Facade cleaning firms wash windows and cladding from ropes and lifts. That is slow, and it puts people at height. They need a remotely piloted, battery-powered washing drone. It flies along the wall and sprays it with water, either from its own tank or through a high-pressure hose from the ground. The crew drives it to site in a van and refills it many times a day. It works outdoors in its own spray, close to glass, and lands on uneven yards with water still on board.

The maker builds industrial drones. It assembles by hand at benches, with no assembly line. Tooling must pay for itself at the volume below, so pieces should share tools where they can.

| Need | Target or limit |
|---|---|
| Yearly volume | 300 |
| Water on board | 40 L |
| Mass with battery, without water | 52 kg at most |
| Battery voltage | 52 V nominal |
| One battery charge | empties one full tank in flight |
| Spraying from the tank | at least 70 bar |
| Spraying from the ground hose | 200 bar, 10 L/min |
| Downward pull of the ground hose | 90 N |
| Width washed in one pass, 0.6 m from the glass | at least 1.0 m |
| Distance from the wall | rotor tips at least 0.4 m behind the spray outlet |
| Width over the turning rotors | 3.0 m at most |
| Set-down with a full tank | 0.5 m/s |
| Protection | IP56 |
| Packing and refilling | rotors pack down, tank and battery come out, by hand without tools |

## Design

**What the wall and the water demand**

Dry mass plus 40 kg of water sets everything. I size for 96 kg, because my mass estimate runs over the limit. That is 942 N, or 157 N per rotor with six rotors.

Two 0.75 mm nozzles pass 10 L/min at 200 bar: the jet leaves at √(2 × 20 MPa / 1000 kg/m³) = 200 m/s, and each nozzle takes about 5 L/min. Each jet pushes back with 0.084 kg/s × 200 m/s = 17 N. That is small against the weight, but it acts at the end of a long reach.

**Six rotors in two rows**

Four rotors of the same total disc area would be 1.11 m across, and losing one motor would bring the craft down. Six 904 mm rotors leave some reserve.

A regular hexagon at the same 908 mm spacing is narrower. Its fore-and-aft levers add up to 3.6 m, though, against 4.5 m for two rows of three. Long spray arms and sloshing water both disturb pitch, so I take the two rows. Four long arms leave the body's corners at 30° and two short ones point straight ahead and back. The corner motors lean 6.5° about their arms to help yaw.

Full thrust is 279 N per rotor, 1.8 times the loaded weight. In hover the ideal power is 1.6 kW per rotor, so at 65% efficiency about 2.46 kW, or 47 A. That asks for about 7 N m from a motor rated at 8 N m, with 13 N m at peak.

**The tank in the middle, the battery behind it**

The tank drops between two 30 × 50 × 4 mm box rails at the centre, so the balance hardly changes as it empties. The battery and pump box sit behind it and balance the spray gear in front.

At full thrust, ignoring the relief from the body's weight, each rail sees 243 N m at its cable ports. With both flanges cut by 19 mm that gives 63 MPa. Tripled at the holes' edges, it stays under the 240 MPa yield of 6061-T6.

**Washing a metre at once**

One nozzle on the centreline would have to swing about 34° each way, and the jet would weaken at the edges. Two lances 557 mm apart need only 22.5°. From 0.6 m each covers 2 × 732 mm × tan 22.5° = 606 mm, so the strips overlap by 49 mm.

The lances are 30 × 27 mm carbon tubes clamped to the landing gear. They carry the nozzles half a metre ahead of the rotor tips. The weight of a head, about 0.9 kg, and of the tube itself bends the lance with 12 N m, or about 19 MPa at the 10 mm cable hole near the front clamp.

**A swivel that carries 200 bar**

A rotary joint sealed at one end would press 20 MPa × 115 mm² = 2.3 kN on its bearings. I feed the water between two equal seals on a fixed stainless spindle, so the end forces cancel. The jet passes through the swivel's axis, so its recoil gives no torque.

Seal friction remains. I allow 0.5 N m for it, still to be measured, against a servo rated at 1.1 N m with 3.2 N m at stall. A link between equal levers drives the swivel.

**Arms that fold but fly stiff**

Thrust at 834 mm puts 233 N m on a hinge. Through plastic bush flanges 15 mm across, that would be more than 15 kN. So the hinge only guides the fold. In flight a fluted union nut on an M56 × 1.5 thread draws the arm's collar against its root. If the nut alone took the 225 N m at that face, its thinnest ring would see about 43 MPa.

The corner hinge pins lean 6.5°, so the rear arms rise as they fold and lie over the front ones. A ball-lock pin holds each short arm open or folded.

The arm tubes are 45 × 41 mm carbon. At the socket's mouth they see 279 N × 705 mm / 2,780 mm³ = 71 MPa.

**Blades**

A 92 g blade at 4,200 rpm pulls with about 3.6 kN. Its 6 mm pivot is seated in the hub below and a plate above, so it works in double shear at 64 MPa and its thread carries none of the pull.

**Pieces that share tools**

At 300 a year I spend moulds on covers, trays, tees and the pump box, where shape matters. The tank is rotomoulded. Structural metal is mostly sawn from extrusions or cut by laser, then drilled in jigs.

One frame block serves both ends. One rail, turned over, serves both sides. A corner root, turned over, serves the front and rear arm of its side. Both halves of the pump box come from one mould.

**Bought units**

Motors, speed controllers, pump, servos, battery, radars, camera, valves and couplings are bought. Speed controllers, pump and solenoid valve are rated IP67. The pump has a 1.2 kW motor. At 80 bar and 6.4 L/min it delivers 0.85 kW to the water. Ground water enters the same manifold through a check valve and a solenoid valve that is shut at rest.

**Leads and hoses**

The two main leads run side by side through the left rail, so their fields cancel. The compass sits far from them on the radar bracket. Arm leads lie in waves inside the tubes, which gives slack for folding, and smooth rings line the metal mouths. The nozzles' pressure hoses run inside the lances.

**Assembly and service**

The frame comes first, then the decks with their potted boards, then the landing gear with the pump box. Arms built on the bench follow, then lances, covers, tank, battery and rotors. Sprung latches catch the tank and the battery as they drop in. A motor or its controller can be changed alone, because three bullet plugs join them.

**Check against the brief**

The model still lacks three changes named below: a wider blade gap, a catch for the arm nuts and fuses for the arm leads. They hold up its release.

- **Water, 40 L:** not yet shown. I estimate 40.9 L to the neck, only 2% more, to be checked on the first moulded tank. If that falls short, its roof must rise. With roof and neck 15 mm lower, the tank would lose 1.5 L over its 0.1 m² and miss with 39.4 L.
- **Mass, 52 kg:** missed. The estimate is 55.7 kg. A 13 kg battery cut by 3.7 kg would hold only 21.5 Ah, so I ask the buyer whether the excess can stand.
- **52 V:** met by 14 cells at 3.7 V.
- **One charge per tank:** to be tested. Emptying 40.9 L takes 6.4 minutes. At an average of about 225 A, pump included, that uses 24 Ah of 30 Ah. Hovering with a constantly full tank would last only 6.3 minutes.
- **70 bar from the tank:** 80 bar on paper, to be tested.
- **200 bar, 10 L/min:** nozzle flow and fitting ratings, 250 bar at least, agree. A proof test is to follow.
- **Hose pull, 90 N:** met. The crossbar sees about 45 MPa at the eye's hole, with the whole pump box resting on it, and at most three times that at the hole's edge, against 240 MPa.
- **Washed width:** met by geometry, 1.16 m against 1.0 m.
- **Rotor tips behind the outlet:** met, 0.50 m at full swing where 0.4 m is asked.
- **Rotor width:** met, 2.71 m of the 3.0 m allowed. The longer corner arms named below may add up to 0.28 m.
- **Set-down at 0.5 m/s:** to be tested, also on uneven ground. I expect the legs to yield from about 0.8 m/s.
- **IP56:** to be tested. The covers only shed spray, so protection rests on sealed units and plugs. Motors, servos, battery, camera, radars and antennas are therefore ordered to IP56.
- **By hand:** met for rotors, tank and battery, though a full tank weighs 43 kg and takes two people to lift. Taking a lance off completely needs a spanner at its hose.
- **Tooling at 300 a year:** open. Toolmakers' quotes must show that each mould pays for itself.

These weak spots remain:

- With a full tank the craft can be trimmed after losing a centre motor, but not a corner motor. It must then land at once, and may fall. A parachute would open against the wall, so the manual demands a closed-off area below, as wide as the craft could drift in its fall. The hazard stays open: I must ask the buyer whether that is enough, or else find a rotor layout that can be trimmed after losing any one motor.
- Neighbouring rotor discs pass about 18 mm apart (12 mm in plan, 14 mm in height), so longer blades are forbidden. Longer corner arms must widen that gap; how far, a blade-flex test at full thrust has to show.
- Hand-tightening preloads the arm joint with about 1 kN, while full thrust pulls on it with at least 4 kN, so the joint opens slightly on its underside. Fatigue of the nut's thread has to be worked out for this, and wear at those faces needs an endurance test. If either fails, the nut needs a handle for more preload. A sprung catch must keep the nut from turning back. Still to be worked out is how it holds at any angle where a hand stops, and lets go again without tools.
- The arm leads have no fuses of their own. Each plus lead needs one at its board, sized to carry full thrust and to blow before the battery's own cut-off stops all six rotors. Which fuse does both has to be worked out from the time curve of that cut-off.
- Water left in the legs could freeze and split them, so the manual has the leg drains cleared before frost.

design.py (build123d, millimetres) builds the pieces and their assembly, and ends with product, the parts list, where each made piece names the folder of its shop programs. Its other words: bodies: what moves as one, the first standing still; joins: how the copies of a body hold; joints: a tree, each at 0 in the pose drawn; stops: copies that meet at the end of a range; loops: pins that close a linkage; couples: gears, screws, belts and cables; cables: drawn only; order: each copy with the way it comes from, and how far; show: about six seconds of the product at work; carries: the load of its use; yearly: how many are made in a year; spec: the ratings, loads, sizes and flows of such a product; drives: what moves each axis; tools: tool points with their payload; balances: it walks, flies, swims or balances. Part 1 of 6:

FILE: design.py
"""Six-rotor facade-washing drone: 40 L tank, folding arms, two lances with swinging nozzles. Forward is -y, left is +x."""

import functools
import math

from build123d import *


X, Y, Z = Vector(1, 0, 0), Vector(0, 1, 0), Vector(0, 0, 1)
SIDES = (1, -1)
CUT = Mode.SUBTRACT
G14, G14_PITCH, G14_STUD_L, G14_SEAL = 13.157, 1.337, 12, 2.03  # pipe thread G1/4, ISO 228, with its bonded seal
SEAL_SEAT, SEAL_RECESS = 21.1, 1  # the spot face that centres a bonded seal
G12, G12_PITCH, G12_L = 20.955, 1.814, 12  # pipe thread G1/2, ISO 228
PITCH = {3: 0.5, 4: 0.7, 5: 0.8, 6: 1.0, 8: 1.25, 16: 1.5, G14: G14_PITCH}
TAP_DRILL = {3: 2.5, 4: 3.3, 5: 4.2, 6: 5.0, 8: 6.8, 16: 14.5, G14: 11.8}
CLEAR, COARSE_M3 = {3: 3.4, 4: 4.5, 5: 5.5, 6: 6.6}, 3.6  # clearance holes, ISO 273

# Layout of the arms
CORNER_MOTOR = (900, 714, 550)  # on the tube's axis, under the motor
CENTRE_MOTOR = (0, 835, 596)
CORNER_HEADING = 30
CORNER_REACH, CENTRE_REACH = 805, 353  # from the hinge's butt face to the motor
MOTOR_LEAN = 6.5
CORNER_ROLL, CORNER_FOLD = 6.5, 117  # the pins lean, so that the rear arms fold over the front ones
CENTRE_ROLL, CENTRE_FOLD = 17, 90
TUBE_D, TUBE_BORE = 45, 41

# Frame
FRAME_LOW, FRAME_TOP = 580, 630
RAIL_X, RAIL_W, RAIL_WALL, RAIL_END = 170, 30, 4, 240
RAIL_H = FRAME_TOP - FRAME_LOW
RAIL_IN, RAIL_OUT = RAIL_X - RAIL_W / 2, RAIL_X + RAIL_W / 2
RAIL_MID = (FRAME_LOW + FRAME_TOP) / 2
RAIL_BOLTS = (200, 224)  # y of the bolts through deck, rail and tenon into the leg socket
RAIL_PORT, RAIL_PORT_D, TRUNK_PORT_L = 173, 19, 27  # the left rail takes both trunk leads through oval ports, the right one the bus
BLOCK_IN, BLOCK_FACE = 255, 300  # the frame block's inner and outer face
BLOCK_PLAN = [(120, BLOCK_FACE, 6), (134, 322, 6), (160, 322, 6), (RAIL_OUT, 284, 6), (RAIL_OUT, RAIL_END), (150, RAIL_END), (126, BLOCK_IN, 6)]
BLOCK_FLOOR = 8  # under the heads of the root screws
BLOCK_PAD = [(128, 260, 6), (152, 251, 6), (181.5, 255, 6), (181.5, 283, 6), (158, 318, 6), (137, 318, 6), (128, 300, 6)]
BLOCK_WINDOWS = [[(x0, BLOCK_IN + 4, 6), (x1, BLOCK_IN + 4, 6), (x1, BLOCK_FACE - y, 6), (x0, BLOCK_FACE - y, 6)] for x0, x1, y in ((32, 49, 4), (63, 96, 4), (100, 126, 12))]
BLOCK_POCKET, BLOCK_POCKET_FLOOR = [(6, 596, 2), (6, 584, 5.5), (29, 584, 5.5), (29, 626, 5.5)], BLOCK_FACE - 13  # behind the centre root; a rib in it takes the latch's screw
TENON_END, TENON_PLAY = 190, 0.25  # bonded and bolted
DECK_T = 2
DECK_TOP = FRAME_TOP + DECK_T
DECK_SCREW, DECK_EDGE = (56, 280), 189
DECK_SHOULDER, FRONT_DECK_TIP, REAR_DECK_TIP = (RAIL_OUT, 280, 4), (131, 363, 6), (126, 372, 6)
CORNER_PORT, CENTRE_DECK_PORT, LEG_PORT = (113, 274), (122, 336), (126, 200)  # cable holes
SEAT_PLATE = [(-94, 578, 3), (-46, 578, 1), (-44, 571, 3), (-32, 571, 3), (-30, 578, 1), (49, 578, 1), (51, 573, 3), (88, 573, 3), (88, 641, 3), (76, 641, 3), (76, 632, 2),
              (24, 632, 6), (8, 648, 6), (-53, 648, 6), (-69, 632, 6), (-94, 632, 3)]
SEAT_T, SEAT_SCREWS = 3, (-80, 48)
TANK_PEGS, TANK_PEG_D, TANK_PEG_H = (-151, 133), 12, 11  # they stop the tank fore and aft

# Arm hinge: x runs out along the arm from the butt face, y to the side it folds to
PIN_X, PIN_Y, PIN_D, PIN_L, PIN_SCREW = -29, 28, 8, 50, 16
ROOT_SECTION = [(-30, -30, 8), (38, -30, 8), (38, 30, 8), (-30, 30, 8)]
ROOT_BORE, ROOT_HEAD, ROOT_BACK = 34, -19, -73
ROOT_HOLLOW, HOLLOW_FROM, CORNER_HOLLOW_TO, CENTRE_HOLLOW_TO = 42, -9, -64, -124  # the bore is turned out between its ends, to save weight
ROOT_SCREWS = [(x, y) for x in (-67, -43) for y in (-18, 18)]
DOWEL_D, DOWEL_L, DOWEL_TIGHT, DOWEL_FREE = 4, 16, 3.97, 4.03  # two in each root set the arm's heading and roll; they are tight in the root
ROOT_DOWELS, CENTRE_DOWELS = [(-55, y) for y in (-18, 18)], (45, 135)
LOCK_THREAD, LOCK_PITCH, LOCK_L, LOCK_RELIEF = 56, 1.5, 15, 53.5  # M56 x 1.5 on the root
COLLAR_D, COLLAR_L = 54.2, 20  # on the socket, which the sleeve draws against the root
LOCK_RING_X, LOCK_RING_GROOVE, LOCK_RING_W = 26, 54.3, 2.8  # an O-ring in the sleeve's neck brakes it against vibration, and rides only on the socket's smooth barrel
FORK_GAP, CORNER_FORK, CENTRE_FORK = 20.2, -43, -47  # the centre fork's back wall is the stop
CENTRE_HEAD, CENTRE_WAIST, CENTRE_FLANGE, CENTRE_FLANGE_T = -63, 48, 60, 18
CENTRE_BACK = BLOCK_FACE - (CENTRE_MOTOR[1] - CENTRE_REACH)
CENTRE_PCD, CENTRE_SCREWS = 48, (45, 135, 195, 345)
CENTRE_PORT, CENTRE_PORT_D, CENTRE_PORT_FACE, PORT_FLANGE, PORT_BARREL = -140, 20, -20.5, 25, 7  # its grommet grips the leads, so that folding doesn't pull at them there
PORT_POWER, PORT_SIGNAL, POWER_D, SIGNAL_D = (-1.5, 4.6), 5, 5.5, 3  # where the leads pass that grommet, and their diameters
LEAD_GUIDE_D, LEAD_GUIDE_BORE, LEAD_GUIDE_L, LEAD_GUIDE_SEAT = 34.6, 26, 6, (34.7, 6.2)  # a ring with round lips in each mouth keeps the leads off the metal
SOCKET_D, SOCKET_L, SOCKET_SEAT, SOCKET_BOLT = 51, 100, 22, 89
GUARD_D, GUARD_BORE = 7, 5.1  # a smooth glass-epoxy sleeve on the socket's bolt keeps the leads off its thread and clocks the tube
SADDLE_D, SADDLE_TOP = 12, 26.5  # under that bolt's head and nut, on the sleeve's ends; the bolt is a shear pin, and is only drawn snug
TONGUE_W, TONGUE_IN, TONGUE_NECK = 18, 17.5, -20
TONGUE_EYE = [(TONGUE_NECK, TONGUE_IN), (TONGUE_NECK, PIN_Y + 9), (PIN_X - 8.5, PIN_Y + 9, 9), (PIN_X - 8.5, TONGUE_IN, 10.5)]
CATCH_R, CATCH_D, CATCH_GRIP, CATCH_TIP, CATCH_NOSE = 12, 6, 60.4, 7, 14  # a ball-lock pin through both lugs, this far behind the hinge, holds a centre arm open or folded
CATCH_X, CATCH_CHEEK, CATCH_NOTCH, CATCH_OUT = PIN_X - CATCH_R, PIN_Y + PIN_X - CENTRE_FORK, CATCH_D / 2 + 0.15, 70
CENTRE_TONGUE = [TONGUE_EYE[0], (TONGUE_NECK, CATCH_CHEEK), (PIN_X - CATCH_NOSE, CATCH_CHEEK, CATCH_NOSE), (PIN_X - CATCH_NOSE, PIN_Y + CATCH_NOTCH, 0.5), (TONGUE_EYE[-1][0], PIN_Y + CATCH_NOTCH, CATCH_NOTCH), TONGUE_EYE[-1]]
BUSH_D, BUSH_L, BUSH_FLANGE, BUSH_T = 10, 7.5, 15, 1
SLEEVE_D, SLEEVE_FROM, SLEEVE_TO, SLEEVE_BORE, SLEEVE_FLUTES = 63, -LOCK_L, 35, 51.3, 14
SLEEVE_TURNS, SLEEVE_TRAVEL = 11, SOCKET_BOLT - SADDLE_D / 2 - SLEEVE_TO  # turns that free the hinge; then it slides on to the saddles of the socket's bolt

# Motor pod: x runs out along the arm from the motor's axis
TUBE_END, TUBE_PORT, TUBE_PORT_W = 41, -156, 18
MOUNT_FROM, MOUNT_TO, MOUNT_R, MOUNT_TOP, MOUNT_HALF = -37, 49, 28, 36, 37
MOUNT_SLIT, MOUNT_EAR, MOUNT_EAR_LOW, MOUNT_FOOT, MOUNT_FOOT_HALF = 2, 10, -39, -44, 20
MOUNT_SCREWS, MOUNT_SCREW_Z = (-26, 0, 26), -33
MOUNT_WALL, MOUNT_WEB = 3, 4  # round the two voids of the extrusion: ring and table, and the uprights
MOUNT_DOG_D, MOUNT_DOG_L = 3.5, 2.5  # a dog-point screw in a jig-drilled hole of the tube sets the motor's lean and reach
MOUNT_BANDS, MOUNT_BAND_W, MOUNT_BAND_Y, MOUNT_BAND_Z = (-27, 27), 6, 26, (-20, 26)
MOUNT_SIDE = [(MOUNT_FROM - 1, MOUNT_TOP), (MOUNT_FROM - 1, MOUNT_EAR_LOW), (-22, MOUNT_EAR_LOW, 5.5), (-22, MOUNT_FOOT - 2), (33, MOUNT_FOOT - 2), (33, MOUNT_EAR_LOW - 1, 5.5), (MOUNT_TO + 1, -24), (MOUNT_TO + 1, MOUNT_TOP)]
MOTOR_SCREWS = [(x, y) for x in (-16, 16) for y in (-32, 32)]
CAN_D, CAN_LOW, CAN_TOP, BELL_TOP = 104, 42, 77, 82
MOTOR_SHAFT, MOTOR_BEARING, MOTOR_BEARING_W, MOTOR_BEARINGS = 12, 24, 6, (41, 66)  # bearings 6901
STATOR_D, STATOR_LOW, STATOR_TOP, STATOR_TEETH, MAGNETS = 94, 50, 70, 36, 42
HUB_TOP, HUB_ARM, HUB_CORE, HUB_POST_R, BLADE_PIVOT = 93, 10, 25, 18, 36
HUB_WEB, PIVOT_SEAT, NUT_POCKET = 4, 6.03, (11, 8.2, 2.5)  # each pivot's shoulder is seated in plate and hub, over a captive locknut
PIVOT_NECK, NUT_SPACER = (3.86, 2.4), 2.5  # a hardened spacer bridges the neck of the ISO 7379 screw, so that the whole nut is on full thread
BLADE_ROOT_T, BLADE_WASHER, BLADE_SPRING, HUB_PLATE_T = 8, 0.5, 0.5, 3  # a disc spring, 0.8 high when free, presses each blade up against its nylon washer
HUB_GAP = BLADE_SPRING + BLADE_ROOT_T + BLADE_WASHER
# radius, leading edge, chord, thickness, pitch angle, rise
BLADE_ROWS = [(52, 11, 22, 7.6, 0, 0), (70, 13, 28, 7.2, 11, 0), (98, 18, 48, 6.8, 19, 0), (133, 24, 62, 6.2, 19, 0), (168, 27, 68, 5.6, 16, 0), (214, 27, 65, 5, 13, 0),
              (261, 25, 57, 4.4, 10.5, 0), (331, 22, 46, 3.6, 8, 0), (401, 19, 37, 3, 7, 0), (432, 14, 28, 2.4, 6.5, -1), (452, 4, 15, 1.8, 6, -4)]
BLADE_FOLD = (-104, 112)  # back and forward, until it meets the hub
CASE_FROM, CASE_TO, CASE_HALF, CASE_LOW, CASE_TOP, CASE_WALL, CASE_DRAFT = -186, -54, 25, 14, 50, 2, 2.5
CASE_STEP, CASE_CROWN, CASE_FINS, CASE_FIN_TOP, CASE_NOSE_TOP = -146, 61, (-12, -4, 4, 12), 55, 33
CASE_SEAM, CASE_SKIRT = 32, 1  # the ledge along the case's sides
PHASES, PHASE_Z, PHASE_SLEEVE, PHASE_PIN, PHASE_SOCKET, PHASE_PIN_L = (-9, 0, 9), 38, 7, 5, -62, 12  # the motor's bullet plugs, which the case slides on to
STRAP_X, STRAP_W, STRAP_SCREW, STRAP_BOSS = -174, 8, 28, -32
LENS_D, LENS_L, LENS_SPIGOT, LENS_SPIGOT_D, LENS_WALL, LAMP_BOARD_D, LENS_RIBS = 39, 14, 7, 44.85, 2, 40, 16
WHIP_D, WHIP_L = 8, 100

# Cradles for the folded arms
CRADLE_W, CRADLE_WALL, CRADLE_R, CRADLE_OUT, CRADLE_REACH, CRADLE_FOOT, CRADLE_SCREW, LINER_T, LINER_W = 20, 3, 25.5, 36, 21, 4, 15, 3, 16
SHORT_CRADLE_Y, LONG_CRADLE_Y = -170, 135
CRADLE_CORNER = 1.2  # the radius between web, rim and foot

# Landing gear: each side frame lies in a plane that leans inward
GEAR_X, GEAR_Z, GEAR_LEAN, LEG_RAKE = 247, 19, 10, 19
GEAR_D, GEAR_WALL, GEAR_BEND = 22, 2, 55
GEAR_TOE, GEAR_HEEL, GEAR_HUMP = 406, 162, (94, 118)
LEG_L, LEG_BOLT, LEG_SOCKET_LOW = 595, 570, 557  # along the leg from the toe
LEG_SOCKET_R, LEG_SOCKET_LOBE, LEG_SOCKET_HALF = 15, 31, 22
TEE_AT, RING_AT = (208, 396), 155
TEE_D, TEE_L, TEE_STUB, TEE_STUB_D, TEE_FLOOR, TEE_SEAT, TEE_SCREW, BAR_D, BAR_WALL = 28, 42, 46, 26, 7, 15, 36, 20, 2
PAD_Y, PAD_L, PAD_RIBS = 264, 48, 4
GEAR_DRAIN_Y, GEAR_DRAIN_D = 304, 4  # under each foot: it lets out the water that runs down inside the leg
LANCE_D, LANCE_BORE, LANCE_TAIL, LANCE_OFFSET, HOSE_LOOP = 30, 27, 420, 58, 532
LANCE_PORT = -396  # where the servo lead goes in, ahead of both rings
RING_W, RING_WALL, RING_SLIT, RING_EAR, LEG_RING_FOOT = 28, 4, 2, 8, 26
RING_SCREW, RING_EAR_L = 9, 15  # beyond the ring, so that the wings turn clear of it

# Nozzle head: about the swivel's axis, at the height of the lance
HEAD_Y, SWING = -1665, 22.5
CLAMP_FROM, CLAMP_TO, CLAMP_SECTION, CLAMP_SCREW = 141, 203, [(-27, -19, 2), (20, -19, 2), (20, 19, 2), (-27, 19, 2)], (-21, 192)
LANCE_TIP, PLATE_Z, PLATE_T, UPPER_PLATE_T = 165, 19, 3, 5
PLATE_SCREWS = [(x, y) for x in (-14.5, 14.5) for y in (147, 160)]
HEAD_POSTS = [(x, y) for x in (-17, 17) for y in (71, 122)]
SERVO_Y, SERVO_L, SERVO_W, SERVO_AXIS, SERVO_UP, SERVO_DOWN, SERVO_EARS, SERVO_EAR_T = 75, 40.4, 20, 10.1, 10, 26.7, 54.5, 2.5  # standard servo case
SERVO_HOLES = [(x, y) for x in (-34.85, 14.65) for y in (-5, 5)]
LEVER_TIP, LEVER_TOP, LEVER_SCREWS = (44, 18), -29, [(-8, -16.5), (8, -16.5)]
SWIVEL_PLAN, SWIVEL_TOP = [(-14, -25, 3), (14, -25, 3), (14, 14, 6), (-14, 14, 6)], 17.5
SPINDLE_D, SPINDLE_TIP, SPINDLE_TOP, SPINDLE_LOW, SPINDLE_BORE = 12, 10, 33, -32, 5
SEAL_GROOVE, SEAL_FROM, SEAL_TO, SEAL_BACKUP, WEEP_Z = 15.3, 4.5, 8.5, 1.2, 10.4  # each groove of the block holds an O-ring 12 x 2 and a back-up ring, with a weep hole behind it
SPIGOT_D, SPIGOT_TIP, SPIGOT_BORE, SPIGOT_GROOVE, SPIGOT_BACKUP = 7, 26.5, 3.5, (5.4, 27.6, 30.1), 1  # the elbow seals in the spindle's bore, with an O-ring 5 x 1 and a back-up ring
PORT_THREAD, PORT_DEPTH = 11.3, 13.4  # G1/4 in the swivel block
UPPER_BEARING, LOWER_BEARING, SWIVEL_BEARING_W, SEAT_TIGHT, SEAT_RELIEF = 21, 19, 5, 0.02, 4  # bearings 6801 and 6800
HOLDER_D, HOLDER_L, COUPLER_D, COUPLER_L, NOZZLE_D, NOZZLE_L = 30, 47, 26, 39, 20, 18
HOLDER_FLATS, HOLDER_FLATS_FROM = 24, 36  # for a spanner
HOOD_HALF, HOOD_NOSE, HOOD_TOP, HOOD_BROW, HOOD_HEEL, HOOD_WALL = 18, -47, 61, 16, 66, 2
HOOD_TAIL, HOOD_TAIL_HALF, HOOD_TAIL_TOP, HOOD_SCREWS = 161, 9, 46, [(-11, 22), (11, 22)]
HOOD_RELIEF, HOOD_RIDGE, HOOD_PANEL = 1.2, 6, 10  # the side panels stand proud and are not sunk

# Covers: each facet is given by three of its points on the left side
COVER_WALL, CANOPY_TOP = 2.5, 765
COVER_CORNER, BOSS_ROOT = 1.5, 0.8  # radii in the inside corners of the covers, and at the roots of bosses
SHUT_OFF = 3.5  # the lean of an edge along which the halves of a mould shut on each other
CANOPY_FACETS = [((0, -178, CANOPY_TOP), (100, -178, CANOPY_TOP), (0, -236, CANOPY_TOP)), ((0, -236, CANOPY_TOP), (100, -236, CANOPY_TOP), (0, -290, 752)), ((0, -407, 626), (149, -392, 628), (160, -299, 738)),
                 ((149, -392, 628), (200, -273, 669), (160, -299, 738)), ((200, -273, 660), (200, -158, 660), (182, -178, CANOPY_TOP)), ((200, -273, 660), (200, -158, 660), (201.5, -220, 584)),
                 ((0, -178, CANOPY_TOP), (100, -178, CANOPY_TOP), (0, -157, 659))]
CANOPY_RIDGE, CANOPY_RIDGE_SIDE = 3.5, ((74, -236, CANOPY_TOP), (44, -410, 628), (90, -236, 745))
CANOPY_HEM = [(-470, 622), (-392, 628), (-273, 669), (-232, 584), (-218, 584), (-214, 654), (-130, 661)]
TOWER, TOWER_D, TOWER_TOP, ANTENNA_D, ANTENNA_H = (166, -270), 52, CANOPY_TOP, 23, 38
CANOPY_POSTS = [(104, -354, 30), (100, -192, 110)]  # x, y and length of the standoffs
NOSE_LOW = 577
NOSE_FACETS = [((0, -393, 632), (142, -381, 632), (136, -372, NOSE_LOW)), ((142.5, -385, 632), (195, -273, 672), (141.5, -384.5, NOSE_LOW)), ((196.5, -273, 672), (196.5, -230, 672), (195, -273, NOSE_LOW))]
NOSE_RIM = [(-420, 631), (-384, 631), (-273, 671), (-226, 590), (-224, 570)]
REAR_LOW, REAR_FRONT = 583, 136
REAR_FACETS = [((0, 135, 725), (100, 135, 725), (0, 190, 718)), ((0, 190, 718), (100, 190, 718), (0, 382, 650)), ((202, 140, REAR_LOW), (202, 280, REAR_LOW), (199.5, 280, 684)),
               ((200, 137, 662), (183, 137, 725), (199.5, 285, 680)), ((202, 282, REAR_LOW), (138, 386, REAR_LOW), (135, 382, 650)), ((0, 386, REAR_LOW), (138, 386, REAR_LOW), (135, 382, 650))]
REAR_HEM = [(80, 560), (80, 636), (176, 636), (196, 622), (204, 590), (218, REAR_LOW), (420, REAR_LOW), (420, 560)]
REAR_BROW = [(60, 570), (88, 570), (89, 637), (REAR_FRONT, 660), (REAR_FRONT + 4.5, 740), (60, 740)]
REAR_WELL, REAR_WELL_LOW = [(128, 50), (128, 184, 4), (142, 184, 4), (142, 218, 4), (128, 218, 4), (128, 257, 8), (42, 257, 5), (34, 286, 6)], 660
REAR_FIN, REAR_FIN_LOW, REAR_FIN_TOP, REAR_FIN_FOOT, REAR_FIN_LEAN = [(-17, 308, 5), (17, 308, 5), (17, 346, 5), (-17, 346, 5)], 645, 694, 8, 14
REAR_VENT_Z, REAR_VENT_D = 677, 8  # in the back of the fin
REAR_JAMB = [(191, 206), (206, 206), (206, 209.4), (191, 209.4)]  # the return behind the arch in each side
REAR_POSTS = [(143, 165, 70), (72, 364, 10)]

# Tank
TANK_WALL, TANK_R, TANK_BLEND = 2.5, 8, 2
TANK_FACETS = [((0, -170, 761), (100, -170, 761), (0, -95, 763)), ((0, -95, 763), (100, -95, 763), (0, 134, 735)), ((198, -100, 662), (198, 100, 662), (180, -100, 765)),
               ((198, -100, 662), (198, 100, 662), (182, 0, 648)), ((0, -172, 761), (100, -172, 761), (0, -154, 660)), ((0, 134, 640), (100, 134, 640), (0, 133, 755)), ((0, 0, 645), (100, 0, 645), (0, 100, 645))]
PANEL_FACETS = [((0, -160, 773), (100, -160, 773), (0, -95, 775)), ((0, -95, 775), (100, -95, 775), (0, 100, 757)), ((132, -95, 775), (100, 98, 757), (152, -95, 759)),
                ((132, -95, 775), (126, -160, 773), (152, -95, 759)), ((0, 98, 757), (100, 98, 757), (0, 116, 737)), ((0, -150, 773), (100, -150, 773), (0, -158, 759)), ((0, -158, 748), (100, -158, 748), (0, 116, 725))]
TANK_FRONT, TANK_BACK, TANK_FLANGE, TANK_NECKLINE, TANK_SHOULDER = -143, 145, 181, 153, 548
TANK_COLUMN = [(34, -122, 9), (46, -136, 9), (70, -136, 9), (80, -122, 9), (108, -122, 12), (108, -74, 9), (124, -66, 9), (124, 62, 9), (108, 72, 9), (108, 124, 12), (88, 124, 9), (70, TANK_BACK, 9)]
TANK_BASE = [(30, -125, 16), (48, -139, 16), (126, -139, 15), (126, 134, 15)]  # the channel in the column's front runs on through it
TANK_LOW, TANK_BASE_TOP, TANK_SUMP, TANK_SUMP_PLAN = 217, 276, 186, (70, -50, 116)
NECK_AT, NECK_LEAN, NECK_BASE_D, NECK_TOP_D = (-123, -95, 824), 17, 142, 136
NECK_D, NECK_PITCH, NECK_THREAD_L, NECK_H, NECK_BORE, TANK_MOUTH = 120, 6, 13.5, 21, 83, 89  # coarse thread 120 x 6: the cap is off in two turns
TANK_OUTLET, TANK_OUTLET_D, TANK_GAUGE, TANK_GAUGE_D = (-45, TANK_BACK, 290), 25, (0, 0, TANK_SUMP), 14  # each hole takes a sealing grommet
TANK_LATCH_Y, TANK_LEDGE, TANK_GROOVE, TANK_GROOVE_H = -16, 599, 10, 14  # a sprung bolt in each rail snaps into a groove of the neckline
SIEVE_RIM, SIEVE_D, SIEVE_H = 96, 82, 70  # in the filler
FOOT_AT, FOOT_H, FOOT_D, FOOT_TOP_D = (98, 89), 53, 48, 39
CAP_D, CAP_H, CAP_T, CAP_LUGS, CAP_LUG_R, GASKET_T, GASKET_FREE, GASKET_BORE = 142, 23, 3, 6, 77, 2, 3, 100
CAP_TAB, CAP_RIB, CAP_BAND, CAP_BAND_H = 102, 6, 137, 11
CAP_MINOR, CAP_PILOT, CAP_PILOT_L = 114.5, 121, 4.5  # the plain mouth squares the cap on the neck before the thread takes

# Battery
BATTERY_HALF, BATTERY_FRONT, BATTERY_BACK, BATTERY_LOW, BATTERY_TOP = 122, 150, 252, 390, 682
GUIDE_Y, GUIDE_GAP, GUIDE_WALL, GUIDE_IN, GUIDE_SCREWS = 201, 16, 6, 122.5, [(y, RAIL_MID + z) for y in (154, 180) for z in (-14, 14)]
GUIDE_FLARE, GUIDE_FLARE_L, GUIDE_FLARE_DEPTH = 4, 8, 19  # both mouths of the slot open out
RIB_TIP, RIB_HALF, RIB_BEVEL = 138, GUIDE_GAP / 2 - 0.2, 4  # the pack's ribs
GUIDE_PAD_H, GUIDE_PAD_SQUEEZE = 16, 0.7  # a rubber vee in each slot centres the pack and keeps it from rattling
BLADES, BLADE_SIZE, CONTACT_FLOAT = (-18, -10, 10, 18), (2, 14), 1.5  # the socket's contacts float further than the pack can move in its guides, and carry none of its weight
BATTERY_SOCKET_Y, BATTERY_SOCKET_H, BATTERY_SOCKET_SCREW = 271, 22, 38
LATCH_AT, LATCH_THREAD, LATCH_PIN, LATCH_TRAVEL, LATCH_RAMP = (28, BATTERY_BACK + 1, 561), 16, 10, 10, 30  # spring latch M16 x 1.5
LATCH_L, LATCH_W, LATCH_H, LATCH_SCREW = 72, 20, 32, 28  # its block under the rear frame block

# Pump box
BOX_HALF, BOX_SEAM, BOX_DEPTH, BOX_Z, BOX_H, BOX_WALL, BOX_BOSS = 160, 298, 70, 273, 190, 3, (142, 79)
BOX_DRAFT, BOX_BEAD, BOX_BEAD_H, BAR_GROMMET = 1.5, 2, 3, 26
HANGER_X, HANGER_T, HANGER_R, HANGER_SLIT, HANGER_EAR, HANGER_PINCH, HANGER_SCREWS = 110, 8, 15, 1.5, 8, 20, (311, 345)  # two clamps hang the box from the upper crossbar
PUMP_AT, PUMP_SCREWS = (-6, 316, 302), [(x, z) for x in (-55, 15) for z in (-24, 28)]
PUMP_TOP, PUMP_OUTLET, PUMP_INLET = 52, Vector(63, -46, 18), Vector(51, -38, -12)  # both ports are G1/4
HOSE_D, HOSE_BORE, HOSE_GRIP, HOSE_BEND, HOSE_STRAIGHT = 10, 5, 18, 45, 12  # pressure hose, which may be bent to R30
SUCTION_Y, SUCTION_D, SUCTION_BEND, BARB_D, BARB_FROM, BARB_TO = 192, 16, 44, 13, 20, 38  # the suction hose hangs between tank and box
METER_L, VALVE_L, COUPLING_L, COUPLING_NOSE = 60, 44, 30, (14, 16)  # flowmeter, shut-off valve and the tank's coupling
ADAPTOR_L, ADAPTOR_CONE, FLY_NUT_L, FLY_SEAL = 32, 22, 11, 1.6  # valve and strainer sit in swivel nuts, which are tightened with the coil up and the barb down
MANIFOLD_L, MANIFOLD_S, MANIFOLD_Z, MANIFOLD_WAY, MANIFOLD_PORTS, MANIFOLD_SCREWS = 116, 28, 249, -16, (-34, 0, 34), (-17, 17)
REAR_RADAR_AT = (85, 315)  # x and z on the back wall

# Camera, radars and boards
TRUSS_T, TRUSS_RIB, TRUSS_TOP, TRUSS_CHIN, TRUSS_STRUTS = 3, 10, 606, 355, (56, 110)
TRUSS_ROOT, TRUSS_CORNER = 1, 1.5  # radii at the roots of the ribs and inside the box
TRUSS_BOX_Z, TRUSS_BOX_H, TRUSS_BOX_DEPTH = 446, 62, 21
TRUSS_TIP, TRUSS_KNEE, TRUSS_BAR, TRUSS_CHEEK, TRUSS_CHEEK_DEPTH = (146, 492), (TRUSS_STRUTS[1], 526), 484, 46, 26
CAMERA_Z, CAMERA_Y, CAMERA_LAMPS, CAMERA_LEAD = 370, -314, 32, 394
RADAR_W, RADAR_H, RADAR_T, RADAR_SCREW = 66, 60, 26, 20
BRACKET_T, BRACKET_W, BRACKET_UP, BRACKET_DOWN, BRACKET_BACK = 2, 56, 20, 16, 76
POWER_BOARD, POWER_BOARD_Y, POWER_HOLES = (130, 60), (321, 328), (36, 14)  # rear and front
REGULATOR_BOARD, REGULATOR_AT, REGULATOR_HOLES = (76, 52), (76, -231), (34, 17.5)
BOARD_T, POWER_BOARD_T, BOARD_POST = 1.6, 3.2, 8
TRAY_H, TRAY_WALL, TRAY_GAP, TRAY_BOSS = 14.5, 2, 1.5, 7  # each board lies in a tray, potted to the brim once its terminals are in
POWER_LUGS, SIGNAL_SOCKETS, LOOM_SOCKET, FEED_SOCKET = (16, -19), (22, 12), (0, 3), (0, 22.5)
OUTLET_X, OUTLET_PITCH, OUTLET_THREADS = 55, 15, (6, 5)  # plus is M6 and minus M5, so that a pair of leads can't be swapped
LUG_W, LUG_H, LUG_ROWS, LUG_THREAD, OUTLET_W, OUTLET_H, OUTLET_ROWS = 18, 10, 7, 8, 11, 9, 4  # press-fit terminals for the battery and for the outlets
LUG_PIN, LUG_PIN_D, LUG_PIN_PITCH, LUG_PIN_OUT = 1.12, 1.5, 2.54, 1.2  # square pins; their corners cut into the holes' copper
TRUNK_LUG, OUTLET_LUG = (16, 3, 11, 38), (10.5, 2, 7, 24)  # ring lugs: width and thickness of the palm, diameter and reach of the barrel
TRUNK_D, TRUNK_PITCH, TRUNK_HEADINGS, BOOT_WALL = 10, 10.3, (45, 30), 1.2
TRUNK_LOW = FRAME_LOW + 9.6  # the lower lead, in the rail
PLUG_D, PLUG_L, PLUG_THREAD, PANEL_THREAD = 10.5, 38, 7, 10  # sealed M8 connectors, so that lances and tank come off
REGULATOR_IN, REGULATOR_OUT, SERVO_SOCKETS = (22, -21), (-29, 0), (12, 19)
REGULATOR_COILS = [((-1, -11.6), 10.2, 3.8), ((-11, 5.8), 12.8, 4.6)]  # place, width and height
REGULATOR_CANS, POWER_CANS = [((10, -20.2), 8), ((-23.5, 21), 6.3)], [((s * 23, 23), 10) for s in SIDES]  # place and diameter of the tall capacitors
COMPASS_Y = 60  # on the radar bracket, far from all heavy currents
CONTROLLER_AT, RTK_AT, RECEIVER_AT = (0, -226), (-68, -232), (-132, -234)
CONTROLLER_SIZE, RTK_SIZE, RECEIVER_SIZE, MODULE_PAD = (56, 76, 19), (44, 60, 15), (56, 40, 14), 3
CONTROLLER_SOCKETS, RTK_SOCKETS, RECEIVER_SOCKETS = (14, 24), (11, 15), (14, 10)  # all on top, so that the plugs go in from above
SUPPLY_SOCKET = (CONTROLLER_SOCKETS[0], 0)  # the one of the flight controller that has 8 pins
SMA, SMA_PITCH, SMA_STUD, SMA_L = 6.35, 0.706, 7, 22  # coaxial connector SMA, 1/4-36 UNS


# ---- Features


def outline(points, grow=0.0):
    """A face through (u, v) or (u, v, corner radius), with all its sides moved out by grow."""
    spots = [Vector(p[0], p[1]) for p in points]
    hand = math.copysign(1, sum(a.cross(b).Z for a, b in zip(spots, spots[1:] + spots[:1])))
    bends = []
    for k, spot in enumerate(spots):
        a, b = (spot - spots[k - 1]).normalized(), (spots[(k + 1) % len(spots)] - spot).normalized()
        turn = math.atan2(a.cross(b).Z, a.dot(b))
        spot = spot + (a + b).cross(Z) * (hand * grow / (1 + a.dot(b)))
        if len(points[k]) < 3:
            bends.append((spot, None, spot))
            continue
        radius = max(points[k][2] + grow * hand * math.copysign(1, turn), 0.2)
        run = radius * math.tan(abs(turn) / 2)
        bends.append((spot - a * run, spot + (b - a).normalized() * (radius / math.cos(turn / 2) - radius), spot + b * run))
    edges = []
    for (start, middle, end), after in zip(bends, bends[1:] + bends[:1]):
        if middle is not None:
            edges.append(Edge.make_three_point_arc(start, middle, end))
        if (after[0] - end).length > 1e-6:
            edges.append(Edge.make_line(end, after[0]))
    return Face(Wire(edges))


def mirrored(points):
    return [(-p[0], *p[1:]) for p in reversed(points)]


def both(points):
    """The left half of an outline, completed by the right."""
    return [*points, *mirrored(points)]


def rect(u0, u1, v0, v1, radius=0):
    return [(u, v, radius) if radius else (u, v) for u, v in ((u0, v0), (u1, v0), (u1, v1), (u0, v1))]


def polar(radius, degrees):
    return radius * math.cos(math.radians(degrees)), radius * math.sin(math.radians(degrees))


def tan(degrees):
    return math.tan(math.radians(degrees))


FRONT = Plane((0, 0, 0), x_dir=X, z_dir=-Y)  # u is x, v is z


def pad(shape, low, high, plane=Plane.XY, mode=Mode.ADD):
    """Extrudes a sketch, or an outline given by its corners."""
    extrude(plane.offset(low) * (outline(shape) if isinstance(shape, list) else shape), high - low, dir=plane.z_dir, mode=mode)


def drafted(points, base, tip, degrees, plane=Plane.XY, grow=0.0, mode=Mode.ADD):
    """An outline drawn from base to tip, narrowing by the draft angle."""
    loft([plane.offset(base) * outline(points, grow), plane.offset(tip) * outline(points, grow - abs(tip - base) * tan(degrees))], ruled=True, mode=mode)


def hexagon(flats, low, high, plane=Plane.XY, mode=Mode.ADD):
    pad([polar(flats / math.sqrt(3), 60 * k) for k in range(6)], low, high, plane, mode)


def rod(at, along, d, length, end_d=None, mode=Mode.ADD):
    plane = Plane(at, z_dir=along)
    add(Solid.make_cone(d / 2, end_d / 2, length, plane) if end_d else Solid.make_cylinder(d / 2, length, plane), mode=mode)


def turned(profile, axis=Axis.Z, mode=Mode.ADD):
    """Revolves a profile of (diameter, place along the axis)."""
    plane = Plane(axis.position, x_dir=Y if abs(axis.direction.X) > 0.5 else X, z_dir=(Y if abs(axis.direction.X) > 0.5 else X).cross(axis.direction))
    revolve(plane * outline([(p[0] / 2, *p[1:]) for p in profile]), axis, mode=mode)


def faceted(facets, inside, wall=0.0, open_facets=()):
    """The convex solid behind the facets and their mirror images, less the wall; open facets have none."""
    with BuildPart() as body:
        with Locations(inside):
            Box(900, 900, 600)
        for facet in [*facets, *open_facets]:
            a, b, c = map(Vector, facet)
            out = (b - a).cross(c - a).normalized()
            out *= math.copysign(1, out.dot(a - Vector(inside)))
            a -= out * (wall if facet in facets else -(wall > 0))
            for side in SIDES if abs(out.X) > 1e-6 else (1,):
                split(bisect_by=Plane((side * a.X, a.Y, a.Z), z_dir=(side * out.X, out.Y, out.Z)), keep=Keep.BOTTOM)
    return body.part


def rounded(solid, radius):
    with BuildPart() as body:
        add(solid)
        if radius:
            fillet(body.edges(), radius)
    return body.part


def level(z):
    return (0, 0, z), (1, 0, z), (0, 1, z)


def hole(at, along, d, depth, **more):
    """A drilled hole; depth is that of its full diameter."""
    return dict(at=tuple(at), along=tuple(along), d=d, depth=depth, **more)


def tapped(at, along, thread, length):
    return hole(at, along, TAP_DRILL[thread], round(length + 3 * PITCH[thread], 1), tap=thread, tap_depth=length)


def reamed(at, along, d, depth):
    return hole(at, along, round(d - 0.2, 1), depth, ream=d)


def drill(holes):
    """Cuts holes with the drill's point; threads are plain, at the major diameter."""
    for h in holes:
        r, deep = h["d"] / 2, h["depth"]
        wide, long = h.get("tap") or h.get("ream"), h.get("tap_depth", deep - 0.5)
        mouth = [(wide / 2, 0), (wide / 2, long), (r, long)] if wide else [(r, 0)]
        if "countersink" in h:
            mouth[:1] = [(h["countersink"] / 2, 0), (mouth[0][0], h["countersink"] / 2 - mouth[0][0])]
        plane = Plane(h["at"], z_dir=h["along"])
        profile = outline([(0, 0), *mouth, (r, deep), (0, deep + (0 if h.get("flat") else r / tan(59)))])
        revolve(Plane(plane.origin, x_dir=plane.x_dir, z_dir=-plane.y_dir) * profile, Axis(plane.origin, plane.z_dir), mode=CUT)


def seal_seat(at, outward):
    rod(at, outward, SEAL_SEAT, SEAL_RECESS, mode=CUT)


def spot(place, *at):
    return (place * Pos(*at)).position


def way(place, along):
    return spot(place, *along) - place.position


def at_height(point, z):
    return Vector(point.X, point.Y, z)


# ---- Where the arms and legs lie

BUTT = Vector(CORNER_MOTOR) - Vector(*polar(CORNER_REACH, CORNER_HEADING))
REAR_LEFT_ROOT = Pos(BUTT) * Rot(0, 0, CORNER_HEADING) * Rot(180, 0, 0)
GEAR_PLANE = Plane((GEAR_X, 0, GEAR_Z), x_dir=Y, z_dir=(math.cos(math.radians(GEAR_LEAN)), 0, math.sin(math.radians(GEAR_LEAN))))
GEAR_SIDES = (GEAR_PLANE.location, Rot(0, 0, 180) * GEAR_PLANE.location)


def leg(end, along):
    """In the side frame's own coordinates: z up the leg, x out of the frame's plane."""
    up = Vector(*polar(1, 90 + end * LEG_RAKE))
    return Plane(Vector(end * GEAR_TOE, 0) + up * along, x_dir=Z, z_dir=up).location


def on_leg(along):
    """That point of the rear left leg."""
    return (GEAR_SIDES[0] * leg(1, along)).position


def folded_tube(rising, y):
    """Where the axis of a folded left arm crosses y: x and z."""
    end = 1 if rising else -1
    hinge = Pos(BUTT.X, end * BUTT.Y, BUTT.Z) * Rot(0, 0, end * CORNER_HEADING) * Rot(180 * rising - CORNER_ROLL, 0, 0)
    arm = hinge * Pos(PIN_X, PIN_Y) * Rot(0, 0, CORNER_FOLD) * Pos(-PIN_X, -PIN_Y)
    at = arm.position + way(arm, X) * ((y - arm.position.Y) / way(arm, X).Y)
    return round(at.X, 1), round(at.Z, 1)


LEG_UP = way(GEAR_SIDES[0] * leg(1, 0), Z)
LEG_TOP = (FRAME_LOW - GEAR_Z) / LEG_UP.Z
TEE_ANGLE = math.degrees(math.asin(-LEG_UP.X))
LOW_BAR, HIGH_BAR = map(on_leg, TEE_AT)
LANCE_AT = on_leg(RING_AT) + GEAR_PLANE.z_dir * LANCE_OFFSET


# ---- Frame

RAIL_HOLES = ([hole((0, end * y, RAIL_H / 2), -Z, CLEAR[6], RAIL_H + 1) for end in SIDES for y in RAIL_BOLTS]
              + [hole((0, end * RAIL_PORT, -RAIL_H / 2), Z, RAIL_PORT_D, RAIL_WALL + 1) for end in SIDES] + [tapped((RAIL_W / 2, TANK_LATCH_Y, 0), -X, LATCH_THREAD, RAIL_W + 3)])
TRUNK_PORTS = [rect(-RAIL_PORT_D / 2, RAIL_PORT_D / 2, end * RAIL_PORT - TRUNK_PORT_L / 2, end * RAIL_PORT + TRUNK_PORT_L / 2, RAIL_PORT_D / 2) for end in SIDES]
RAIL_OUTER_SCREWS = [(y + s * CRADLE_SCREW, z) for y in (SHORT_CRADLE_Y, LONG_CRADLE_Y) for s in SIDES for z in (RAIL_MID - 14, RAIL_MID + 14)] + [(y, RAIL_MID) for y in SEAT_SCREWS]
RAIL_HOLES += [tapped((RAIL_W / 2, y, z - RAIL_MID), -X, 4, RAIL_WALL + 2) for y, z in RAIL_OUTER_SCREWS] + [tapped((-RAIL_W / 2, y, z - RAIL_MID), X, 4, RAIL_WALL + 2) for y, z in GUIDE_SCREWS]
RAIL_HOLES += [tapped((0, y, s * RAIL_H / 2), -s * Z, 4, RAIL_WALL + 2) for y in TANK_PEGS for s in SIDES]


def make_side_rail():
    """Box section along y; the right rail is the left one turned over about its own axis."""
    with BuildPart() as rail:
        pad(rect(-RAIL_W / 2, RAIL_W / 2, -RAIL_H / 2, RAIL_H / 2, RAIL_WALL), -RAIL_END, RAIL_END, FRONT)
        pad(rect(RAIL_WALL - RAIL_W / 2, RAIL_W / 2 - RAIL_WALL, RAIL_WALL - RAIL_H / 2, RAIL_H / 2 - RAIL_WALL), -RAIL_END, RAIL_END, FRONT, CUT)
        for port in TRUNK_PORTS:
            pad(port, RAIL_H / 2 - RAIL_WALL, RAIL_H / 2, mode=CUT)
        drill(RAIL_HOLES)
    return rail.part


ROOT_SPOTS = [spot(REAR_LEFT_ROOT, x, y, 0) for x, y in ROOT_SCREWS]
CENTRE_SPOTS = [(x, CENTRE_MOTOR[2] + z) for x, z in (polar(CENTRE_PCD / 2, a) for a in CENTRE_SCREWS)]
BLOCK_TOP_HOLES = ([hole((s * p.X, p.Y, FRAME_LOW + BLOCK_FLOOR), -Z, CLEAR[6], BLOCK_FLOOR + 1) for s in SIDES for p in ROOT_SPOTS]
                   + [hole((s * RAIL_X, y, FRAME_TOP), -Z, CLEAR[6], RAIL_H + 1) for s in SIDES for y in RAIL_BOLTS]
                   + [tapped((s * DECK_SCREW[0], DECK_SCREW[1], FRAME_TOP), -Z, 4, 10) for s in SIDES])
BLOCK_FACE_HOLES = ([hole((x, BLOCK_POCKET_FLOOR, z), Y, CLEAR[6], BLOCK_FACE - BLOCK_POCKET_FLOOR + 1) for x, z in CENTRE_SPOTS]
                    + [tapped((s * x, BLOCK_FACE, TRUSS_TOP - 6), -Y, 4, 8) for s in SIDES for x in TRUSS_STRUTS])
BLOCK_FACE_DOWELS = [reamed((x, BLOCK_FACE, CENTRE_MOTOR[2] + z), -Y, DOWEL_FREE, DOWEL_L / 2 + 1.5) for x, z in (polar(CENTRE_PCD / 2, a + s * CENTRE_ROLL) for s in SIDES for a in CENTRE_DOWELS)]
LATCH_SPOTS = [(LATCH_AT[0] + s * LATCH_SCREW, LATCH_AT[1] + LATCH_W / 2) for s in SIDES]
BLOCK_LOW_HOLES = ([tapped((*at, FRAME_LOW), Z, 5, 10) for at in LATCH_SPOTS]
                   + [reamed((s * p.X, p.Y, FRAME_LOW), Z, DOWEL_FREE, BLOCK_FLOOR + 2) for s in SIDES for p in (spot(REAR_LEFT_ROOT, x, y, 0) for x, y in ROOT_DOWELS)])
TENON_HALF = RAIL_W / 2 - RAIL_WALL - TENON_PLAY


@functools.cache
def frame_block_blank():
    with BuildPart() as block:
        pad(both(BLOCK_PLAN), FRAME_LOW, FRAME_TOP)
        for side, flip in zip(SIDES, (list, mirrored)):
            pad(flip(BLOCK_PAD), FRAME_LOW + BLOCK_FLOOR, FRAME_TOP, mode=CUT)
            for window in BLOCK_WINDOWS:
                pad(flip(window), FRAME_LOW, FRAME_TOP, mode=CUT)
            tenon = [(RAIL_X + TENON_HALF, RAIL_END + 1), (RAIL_X - TENON_HALF, RAIL_END + 1), (RAIL_X - TENON_HALF, TENON_END, 4), (RAIL_X + TENON_HALF, TENON_END, 4)]
            pad(flip(tenon), FRAME_LOW + RAIL_WALL + TENON_PLAY, FRAME_TOP - RAIL_WALL - TENON_PLAY)
            for x in (RAIL_X - TENON_HALF - 5, RAIL_X + TENON_HALF + 5):  # reliefs for the rail's end
                pad(flip(rect(x - 5, x + 5, RAIL_END - 8, RAIL_END + 5, 5)), FRAME_LOW, FRAME_TOP, mode=CUT)
        fillet([e for e in block.edges().filter_by(Axis.Z) if e.length > RAIL_H - 1 and e.center().Y < RAIL_END + 5], 1.5)
    return block.part


def make_frame_block():
    """Carries three arm roots and both rails; the front and the rear one are alike."""
    with BuildPart() as block:
        add(frame_block_blank())
        pad(both(BLOCK_POCKET), -BLOCK_POCKET_FLOOR, -BLOCK_IN, FRONT, CUT)
        drill(BLOCK_TOP_HOLES + BLOCK_FACE_HOLES + BLOCK_FACE_DOWELS + BLOCK_LOW_HOLES)
    return block.part

def deck_sketch(inner, tip, board_y, holes):
    """What both decks share, drawn as the rear one lies."""
    with BuildSketch() as deck:
        add(outline(both([*inner, DECK_SHOULDER, tip])))
        shared = [(RAIL_X, y, CLEAR[6]) for y in RAIL_BOLTS] + [(*DECK_SCREW, CLEAR[4]), (*CORNER_PORT, 20), (*CENTRE_DECK_PORT, 20)] + [(POWER_HOLES[0], board_y + s * POWER_HOLES[1], CLEAR[3]) for s in SIDES]
        for x, y, d in [(s * x, y, d) for s in SIDES for x, y, d in shared] + holes:
            with Locations((x, y)):
                Circle(d / 2, mode=CUT)
    return deck.sketch


REGULATOR_POSTS = [(REGULATOR_AT[0] + a * REGULATOR_HOLES[0], REGULATOR_AT[1] + b * REGULATOR_HOLES[1]) for a in SIDES for b in SIDES]


def make_front_deck():
    holes = [(s * x, -y, CLEAR[4]) for s in SIDES for x, y, _ in CANOPY_POSTS] + [(-x, -y, CLEAR[3]) for x, y in REGULATOR_POSTS] + [(s * LEG_PORT[0], LEG_PORT[1], 16) for s in SIDES]
    with BuildPart() as deck:
        pad(deck_sketch([(150, 180, 3), (150, DECK_EDGE, 2), (RAIL_OUT, DECK_EDGE, 3)], FRONT_DECK_TIP, POWER_BOARD_Y[1], holes), 0, DECK_T)
    return deck.part


def make_rear_deck():
    holes = [(s * x, y, CLEAR[4]) for s in SIDES for x, y, _ in REAR_POSTS] + [(s * BATTERY_SOCKET_SCREW, BATTERY_SOCKET_Y, CLEAR[4]) for s in SIDES]
    inner = [(127, BLOCK_IN, 3), (127, 218, 3), (150, 218, 3), (150, 184, 3), (132, 184, 3), (132, 156, 4), (156, 156, 4), (156, DECK_EDGE, 2), (RAIL_OUT, DECK_EDGE, 3)]
    with BuildPart() as deck:
        pad(deck_sketch(inner, REAR_DECK_TIP, POWER_BOARD_Y[0], holes), 0, DECK_T)
    return deck.part


def make_tank_seat():
    """Side plate whose horns keep the tank from sliding sideways off the rails."""
    with BuildPart() as seat:
        with BuildSketch():
            add(outline([(y, z - RAIL_MID, r) for y, z, r in SEAT_PLATE]))
            with Locations(*[(y, 0) for y in SEAT_SCREWS]):
                Circle(CLEAR[4] / 2, mode=CUT)
            with Locations((TANK_LATCH_Y, 0)):
                Circle(LATCH_THREAD / 2 + 0.25, mode=CUT)
        extrude(amount=SEAT_T)
    return seat.part


GUIDE_HOLES = [hole((RAIL_IN - 3, y, z - RAIL_MID), X, CLEAR[4], 4) for y, z in GUIDE_SCREWS]


def battery_guide_section():
    a, b = GUIDE_Y - GUIDE_GAP / 2, GUIDE_Y + GUIDE_GAP / 2
    near, far, back = a - GUIDE_WALL, b + GUIDE_WALL, RAIL_IN - 3
    return outline([(RAIL_IN, 147), (RAIL_IN, far), (GUIDE_IN, far, 1), (GUIDE_IN, b, 1), (back, b, 1), (back, a, 1), (GUIDE_IN, a, 1), (GUIDE_IN, near, 1), (back, near, 1), (back, 147, 1)])


def guide_mouth(end):
    """The flare at one end of the slot, seen from the battery."""
    half = [(GUIDE_GAP / 2, RAIL_H / 2 - GUIDE_FLARE_L), (GUIDE_GAP / 2 + GUIDE_FLARE, RAIL_H / 2)]
    return [(GUIDE_Y + y, end * z) for y, z in both(half)]


def make_battery_guide():
    with BuildPart() as guide:
        pad(battery_guide_section(), -RAIL_H / 2, RAIL_H / 2)
        for end in SIDES:
            pad(guide_mouth(end), GUIDE_IN, GUIDE_IN + GUIDE_FLARE_DEPTH, Plane.YZ, CUT)
        drill(GUIDE_HOLES)
    return guide.part


def guide_pad_section():
    """It fills the back of the slot; its vee is drawn into the bevels of the pack's rib."""
    half, apex = GUIDE_GAP / 2, RIB_TIP - RIB_BEVEL + RIB_HALF - GUIDE_PAD_SQUEEZE
    side = [(apex - half + 1, half - 1), (apex - half + 1, half), (RAIL_IN - 3, half, 1)]
    return outline([(apex, 0, 2), *side, *[(p[0], -p[1], *p[2:]) for p in reversed(side)]])


def make_guide_pad():
    with BuildPart() as vee:
        pad(guide_pad_section(), 0, GUIDE_PAD_H)
    return vee.part


LATCH_HOLES = [tapped((0, LATCH_W, LATCH_AT[2] - FRAME_LOW), -Y, LATCH_THREAD, LATCH_W + 3)] + [hole((s * LATCH_SCREW, LATCH_W / 2, 0), -Z, CLEAR[5], LATCH_H + 1) for s in SIDES]


def make_latch_block():
    """Holds the latch whose bolt keeps the battery down on its socket."""
    with BuildPart() as block:
        pad(rect(0, LATCH_W, -LATCH_H, 0), -LATCH_L / 2, LATCH_L / 2, Plane.YZ)
        drill(LATCH_HOLES)
    return block.part


def cradle_jaws(x, z):
    """The open side of a cradle round (x, z), from the lower jaw to the upper."""
    r, out = CRADLE_R, CRADLE_OUT
    return [(x + CRADLE_REACH, z - out + 1, 4), (x + CRADLE_REACH, z - r, 4), (x - r, z - r, r), (x - r, z + r, r), (x + CRADLE_REACH, z + r, 4), (x + CRADLE_REACH, z + out - 1, 4)]


def cradle_shape(long):
    """Seat of the tube, and outline."""
    x, z = folded_tube(not long, LONG_CRADLE_Y if long else SHORT_CRADLE_Y)
    x += 0.4
    out, foot = CRADLE_OUT, RAIL_OUT + 0.5
    if long:
        back = [(x, z + out, 20), (x - 28, z + out - 6, 8), (foot + 11, 556, 20), (foot + 11, 608, 4), (foot, 612), (foot, FRAME_LOW - 2, 1), (173, FRAME_LOW - 2, 3), (181, 545, 30), (x - 30, z - out - 2, 30)]
    else:
        back = [(x - 4, z + out + 1, 20), (foot, FRAME_TOP - 3), (foot, FRAME_LOW + 3), (x - 18, z - out - 1, 26), (x + 4, z - out + 1, 20)]
    return (x, z), cradle_jaws(x, z) + back


CRADLE_HOLES = [hole((RAIL_OUT + CRADLE_FOOT, s * CRADLE_SCREW, z), -X, CLEAR[4], CRADLE_FOOT + 1) for s in SIDES for z in (RAIL_MID - 14, RAIL_MID + 14)]


@functools.cache
def cradle_moulding(long):
    """A web with a rim all round."""
    _, body = cradle_shape(long)
    foot = rect(RAIL_OUT, RAIL_OUT + CRADLE_FOOT, FRAME_LOW + 2, FRAME_TOP - 2)
    with BuildSketch() as pockets:
        add(outline(body))
        offset(amount=-CRADLE_WALL - 0.2)
        add(outline(foot, -CRADLE_WALL / 2 * tan(0.5)), mode=CUT)
        offset(amount=-CRADLE_CORNER - 0.2)
        offset(amount=CRADLE_CORNER + 0.2)
    with BuildPart() as cradle:
        for side in SIDES:
            drafted(body, 0, side * CRADLE_W / 2, 1, FRONT)
            drafted(foot, 0, side * (CRADLE_SCREW + 6), 0.5, FRONT)
        for side in SIDES:
            for pocket in pockets.faces():
                extrude(FRONT.offset(side * CRADLE_WALL / 2) * pocket, (CRADLE_W - CRADLE_WALL) / 2 + 0.1, dir=-side * Y, taper=-0.5, mode=CUT)
        fillet([e for e in cradle.edges() if math.isclose(abs(e.center().Y), CRADLE_WALL / 2, abs_tol=0.01)], CRADLE_CORNER)
    return cradle.part


def cradle(long):
    with BuildPart() as part:
        add(cradle_moulding(long))
        drill(CRADLE_HOLES)
    return part.part


def make_short_cradle():
    return cradle(False)


def make_long_cradle():
    return cradle(True)


def cradle_liner_section():
    """A rubber channel whose lips close a little behind the tube."""
    r, inner = CRADLE_R, CRADLE_R - LINER_T + 1
    half = [(r * 0.75, r), (r * 0.75, inner - 0.6, 0.5), (r * 0.5, inner - 1.8, 3), (r * 0.25, inner, 3)]
    return outline([*half, (-inner, inner, inner), (-inner, -inner, inner), *[(p[0], -p[1], *p[2:]) for p in reversed(half)], (-r, -r, r), (-r, r, r)])


def make_cradle_liner():
    with BuildPart() as liner:
        pad(cradle_liner_section(), -LINER_W / 2, LINER_W / 2, FRONT)
    return liner.part


# ---- Arm hinges


def root_section():
    with BuildSketch() as section:
        add(outline(ROOT_SECTION))
        Circle(ROOT_BORE / 2, mode=CUT)
    return section.sketch


ROOT_NOSE = [(LOCK_THREAD - 2.4, 0), (LOCK_THREAD, -1.2), (LOCK_THREAD, -LOCK_L), (LOCK_RELIEF, -LOCK_L), (LOCK_RELIEF, ROOT_HEAD)]
ROOT_TAIL = [(CENTRE_FLANGE, CENTRE_BACK), (CENTRE_FLANGE, CENTRE_BACK + CENTRE_FLANGE_T), (CENTRE_WAIST, CENTRE_BACK + CENTRE_FLANGE_T + 14), (CENTRE_WAIST, CENTRE_HEAD)]


def pin_screw_z(roll):
    """The set screw lies in the thinner lug."""
    return PIN_SCREW if roll >= 0 else -PIN_SCREW


def pin_holes(roll):
    hinge, z = Rot(roll, 0, 0), pin_screw_z(roll)
    wall = ROOT_SECTION[1][0] + abs(z * tan(roll)) + 0.5 - PIN_Y - PIN_D / 2
    return [reamed(spot(hinge, PIN_X, PIN_Y, 36), way(hinge, -Z), PIN_D, 74), tapped(spot(hinge, PIN_X, PIN_Y + PIN_D / 2 + wall, z), way(hinge, -Y), 4, round(wall + 2.5, 1))]


def corner_root_holes(roll):
    """Tapped from both faces: one root serves a front arm, and turned over, the rear arm of that side."""
    face = ROOT_SECTION[2][1]
    return (pin_holes(roll) + [tapped((x, y, s * face), -s * Z, 6, 11) for s in SIDES for x, y in ROOT_SCREWS]
            + [reamed((x, y, s * face), -s * Z, DOWEL_TIGHT, DOWEL_L / 2 + 1) for s in SIDES for x, y in ROOT_DOWELS])


CENTRE_ROOT_HOLES = ([*pin_holes(0), reamed((CATCH_X, PIN_Y, -ROOT_SECTION[2][1]), Z, CATCH_D + 0.1, CATCH_GRIP + 2)]
                     + [reamed((CENTRE_BACK, *polar(CENTRE_PCD / 2, a)), X, DOWEL_TIGHT, DOWEL_L / 2 + 1) for a in CENTRE_DOWELS]
                     + [tapped((CENTRE_BACK, *polar(CENTRE_PCD / 2, a + s * CENTRE_ROLL)), X, 6, 14) for s in SIDES for a in CENTRE_SCREWS])


CENTRE_PORT_HOLE = hole((CENTRE_PORT, -CENTRE_WAIST / 2, 0), Y, CENTRE_PORT_D, 14)


def guide_seat(at, inward):
    rod((at, 0, 0), inward, *LEAD_GUIDE_SEAT, mode=CUT)


def arm_root(back, hollow_to, fork, roll, holes, tail=None):
    """The leads come in at the back, or by a port in the side of the tail."""
    with BuildPart() as root:
        pad(root_section(), back, 0, Plane.YZ)
        turned([*ROOT_NOSE, (120, ROOT_HEAD), (120, 0)], Axis.X, CUT)
        guide_seat(0, -X)
        rod((HOLLOW_FROM, 0, 0), -X, ROOT_HOLLOW, HOLLOW_FROM - hollow_to, mode=CUT)
        if tail:
            turned([*tail, (120, tail[-1][1]), (120, back)], Axis.X, CUT)
            rod((CENTRE_PORT, CENTRE_PORT_FACE, 0), -Y, PORT_FLANGE + 0.5, CENTRE_WAIST / 2, mode=CUT)
            drill([CENTRE_PORT_HOLE])
        else:
            guide_seat(back, X)
        pad(rect(0, 60, -FORK_GAP / 2, FORK_GAP / 2), fork, 0, Plane(Rot(roll, 0, 0) * Plane.YZ.location), CUT)
        drill(holes)
    return root.part


def make_left_root():
    return arm_root(ROOT_BACK, CORNER_HOLLOW_TO, CORNER_FORK, -CORNER_ROLL, corner_root_holes(-CORNER_ROLL))


def make_right_root():
    return arm_root(ROOT_BACK, CORNER_HOLLOW_TO, CORNER_FORK, CORNER_ROLL, corner_root_holes(CORNER_ROLL))


def make_centre_root():
    return arm_root(CENTRE_BACK, CENTRE_HOLLOW_TO, CENTRE_FORK, 0, CENTRE_ROOT_HOLES, ROOT_TAIL)


SOCKET_OUTSIDE = [(SOCKET_D - 1.5, SOCKET_L), (SOCKET_D, SOCKET_L - 2), (SOCKET_D, COLLAR_L), (COLLAR_D, COLLAR_L), (COLLAR_D, TONGUE_NECK)]
SOCKET_INSIDE = [(TUBE_D + 1.2, SOCKET_L), (TUBE_D + 0.2, SOCKET_L - 0.5), (TUBE_D + 0.2, SOCKET_SEAT), (TUBE_BORE, SOCKET_SEAT), (ROOT_BORE, 8), (ROOT_BORE, 0)]
SOCKET_EYE = reamed((PIN_X, PIN_Y, TONGUE_W / 2), -Z, BUSH_D, TONGUE_W + 2)
SOCKET_CROSS = reamed((SOCKET_BOLT, 0, SOCKET_D / 2), -Z, GUARD_D, SOCKET_D + 2)
SOCKET_SINKS = [hole((SOCKET_BOLT, 0, s * SOCKET_D / 2), -s * Z, SOCKET_CROSS["d"], 4, countersink=GUARD_D + 1) for s in SIDES]  # the sleeve's O-ring slides over them
SOCKET_CATCH = reamed((PIN_X, PIN_Y + CATCH_R, TONGUE_W / 2), -Z, CATCH_D + 0.2, TONGUE_W + 2)


def arm_socket(tongue, holes):
    """The folding half of the hinge: tube socket, collar and tongue in one."""
    with BuildPart() as socket:
        turned([*SOCKET_OUTSIDE, (ROOT_BORE, TONGUE_NECK), *reversed(SOCKET_INSIDE)], Axis.X)
        beside_tongue = [(TONGUE_IN, -TONGUE_W / 2), (40, -TONGUE_W / 2), (40, -40), (-40, -40), (-40, 40), (40, 40), (40, TONGUE_W / 2), (TONGUE_IN, TONGUE_W / 2)]
        pad(beside_tongue, TONGUE_NECK, 0, Plane.YZ, CUT)
        pad(tongue, -TONGUE_W / 2, TONGUE_W / 2)
        guide_seat(0, X)
        drill([*holes, SOCKET_CROSS, *SOCKET_SINKS])
    return socket.part
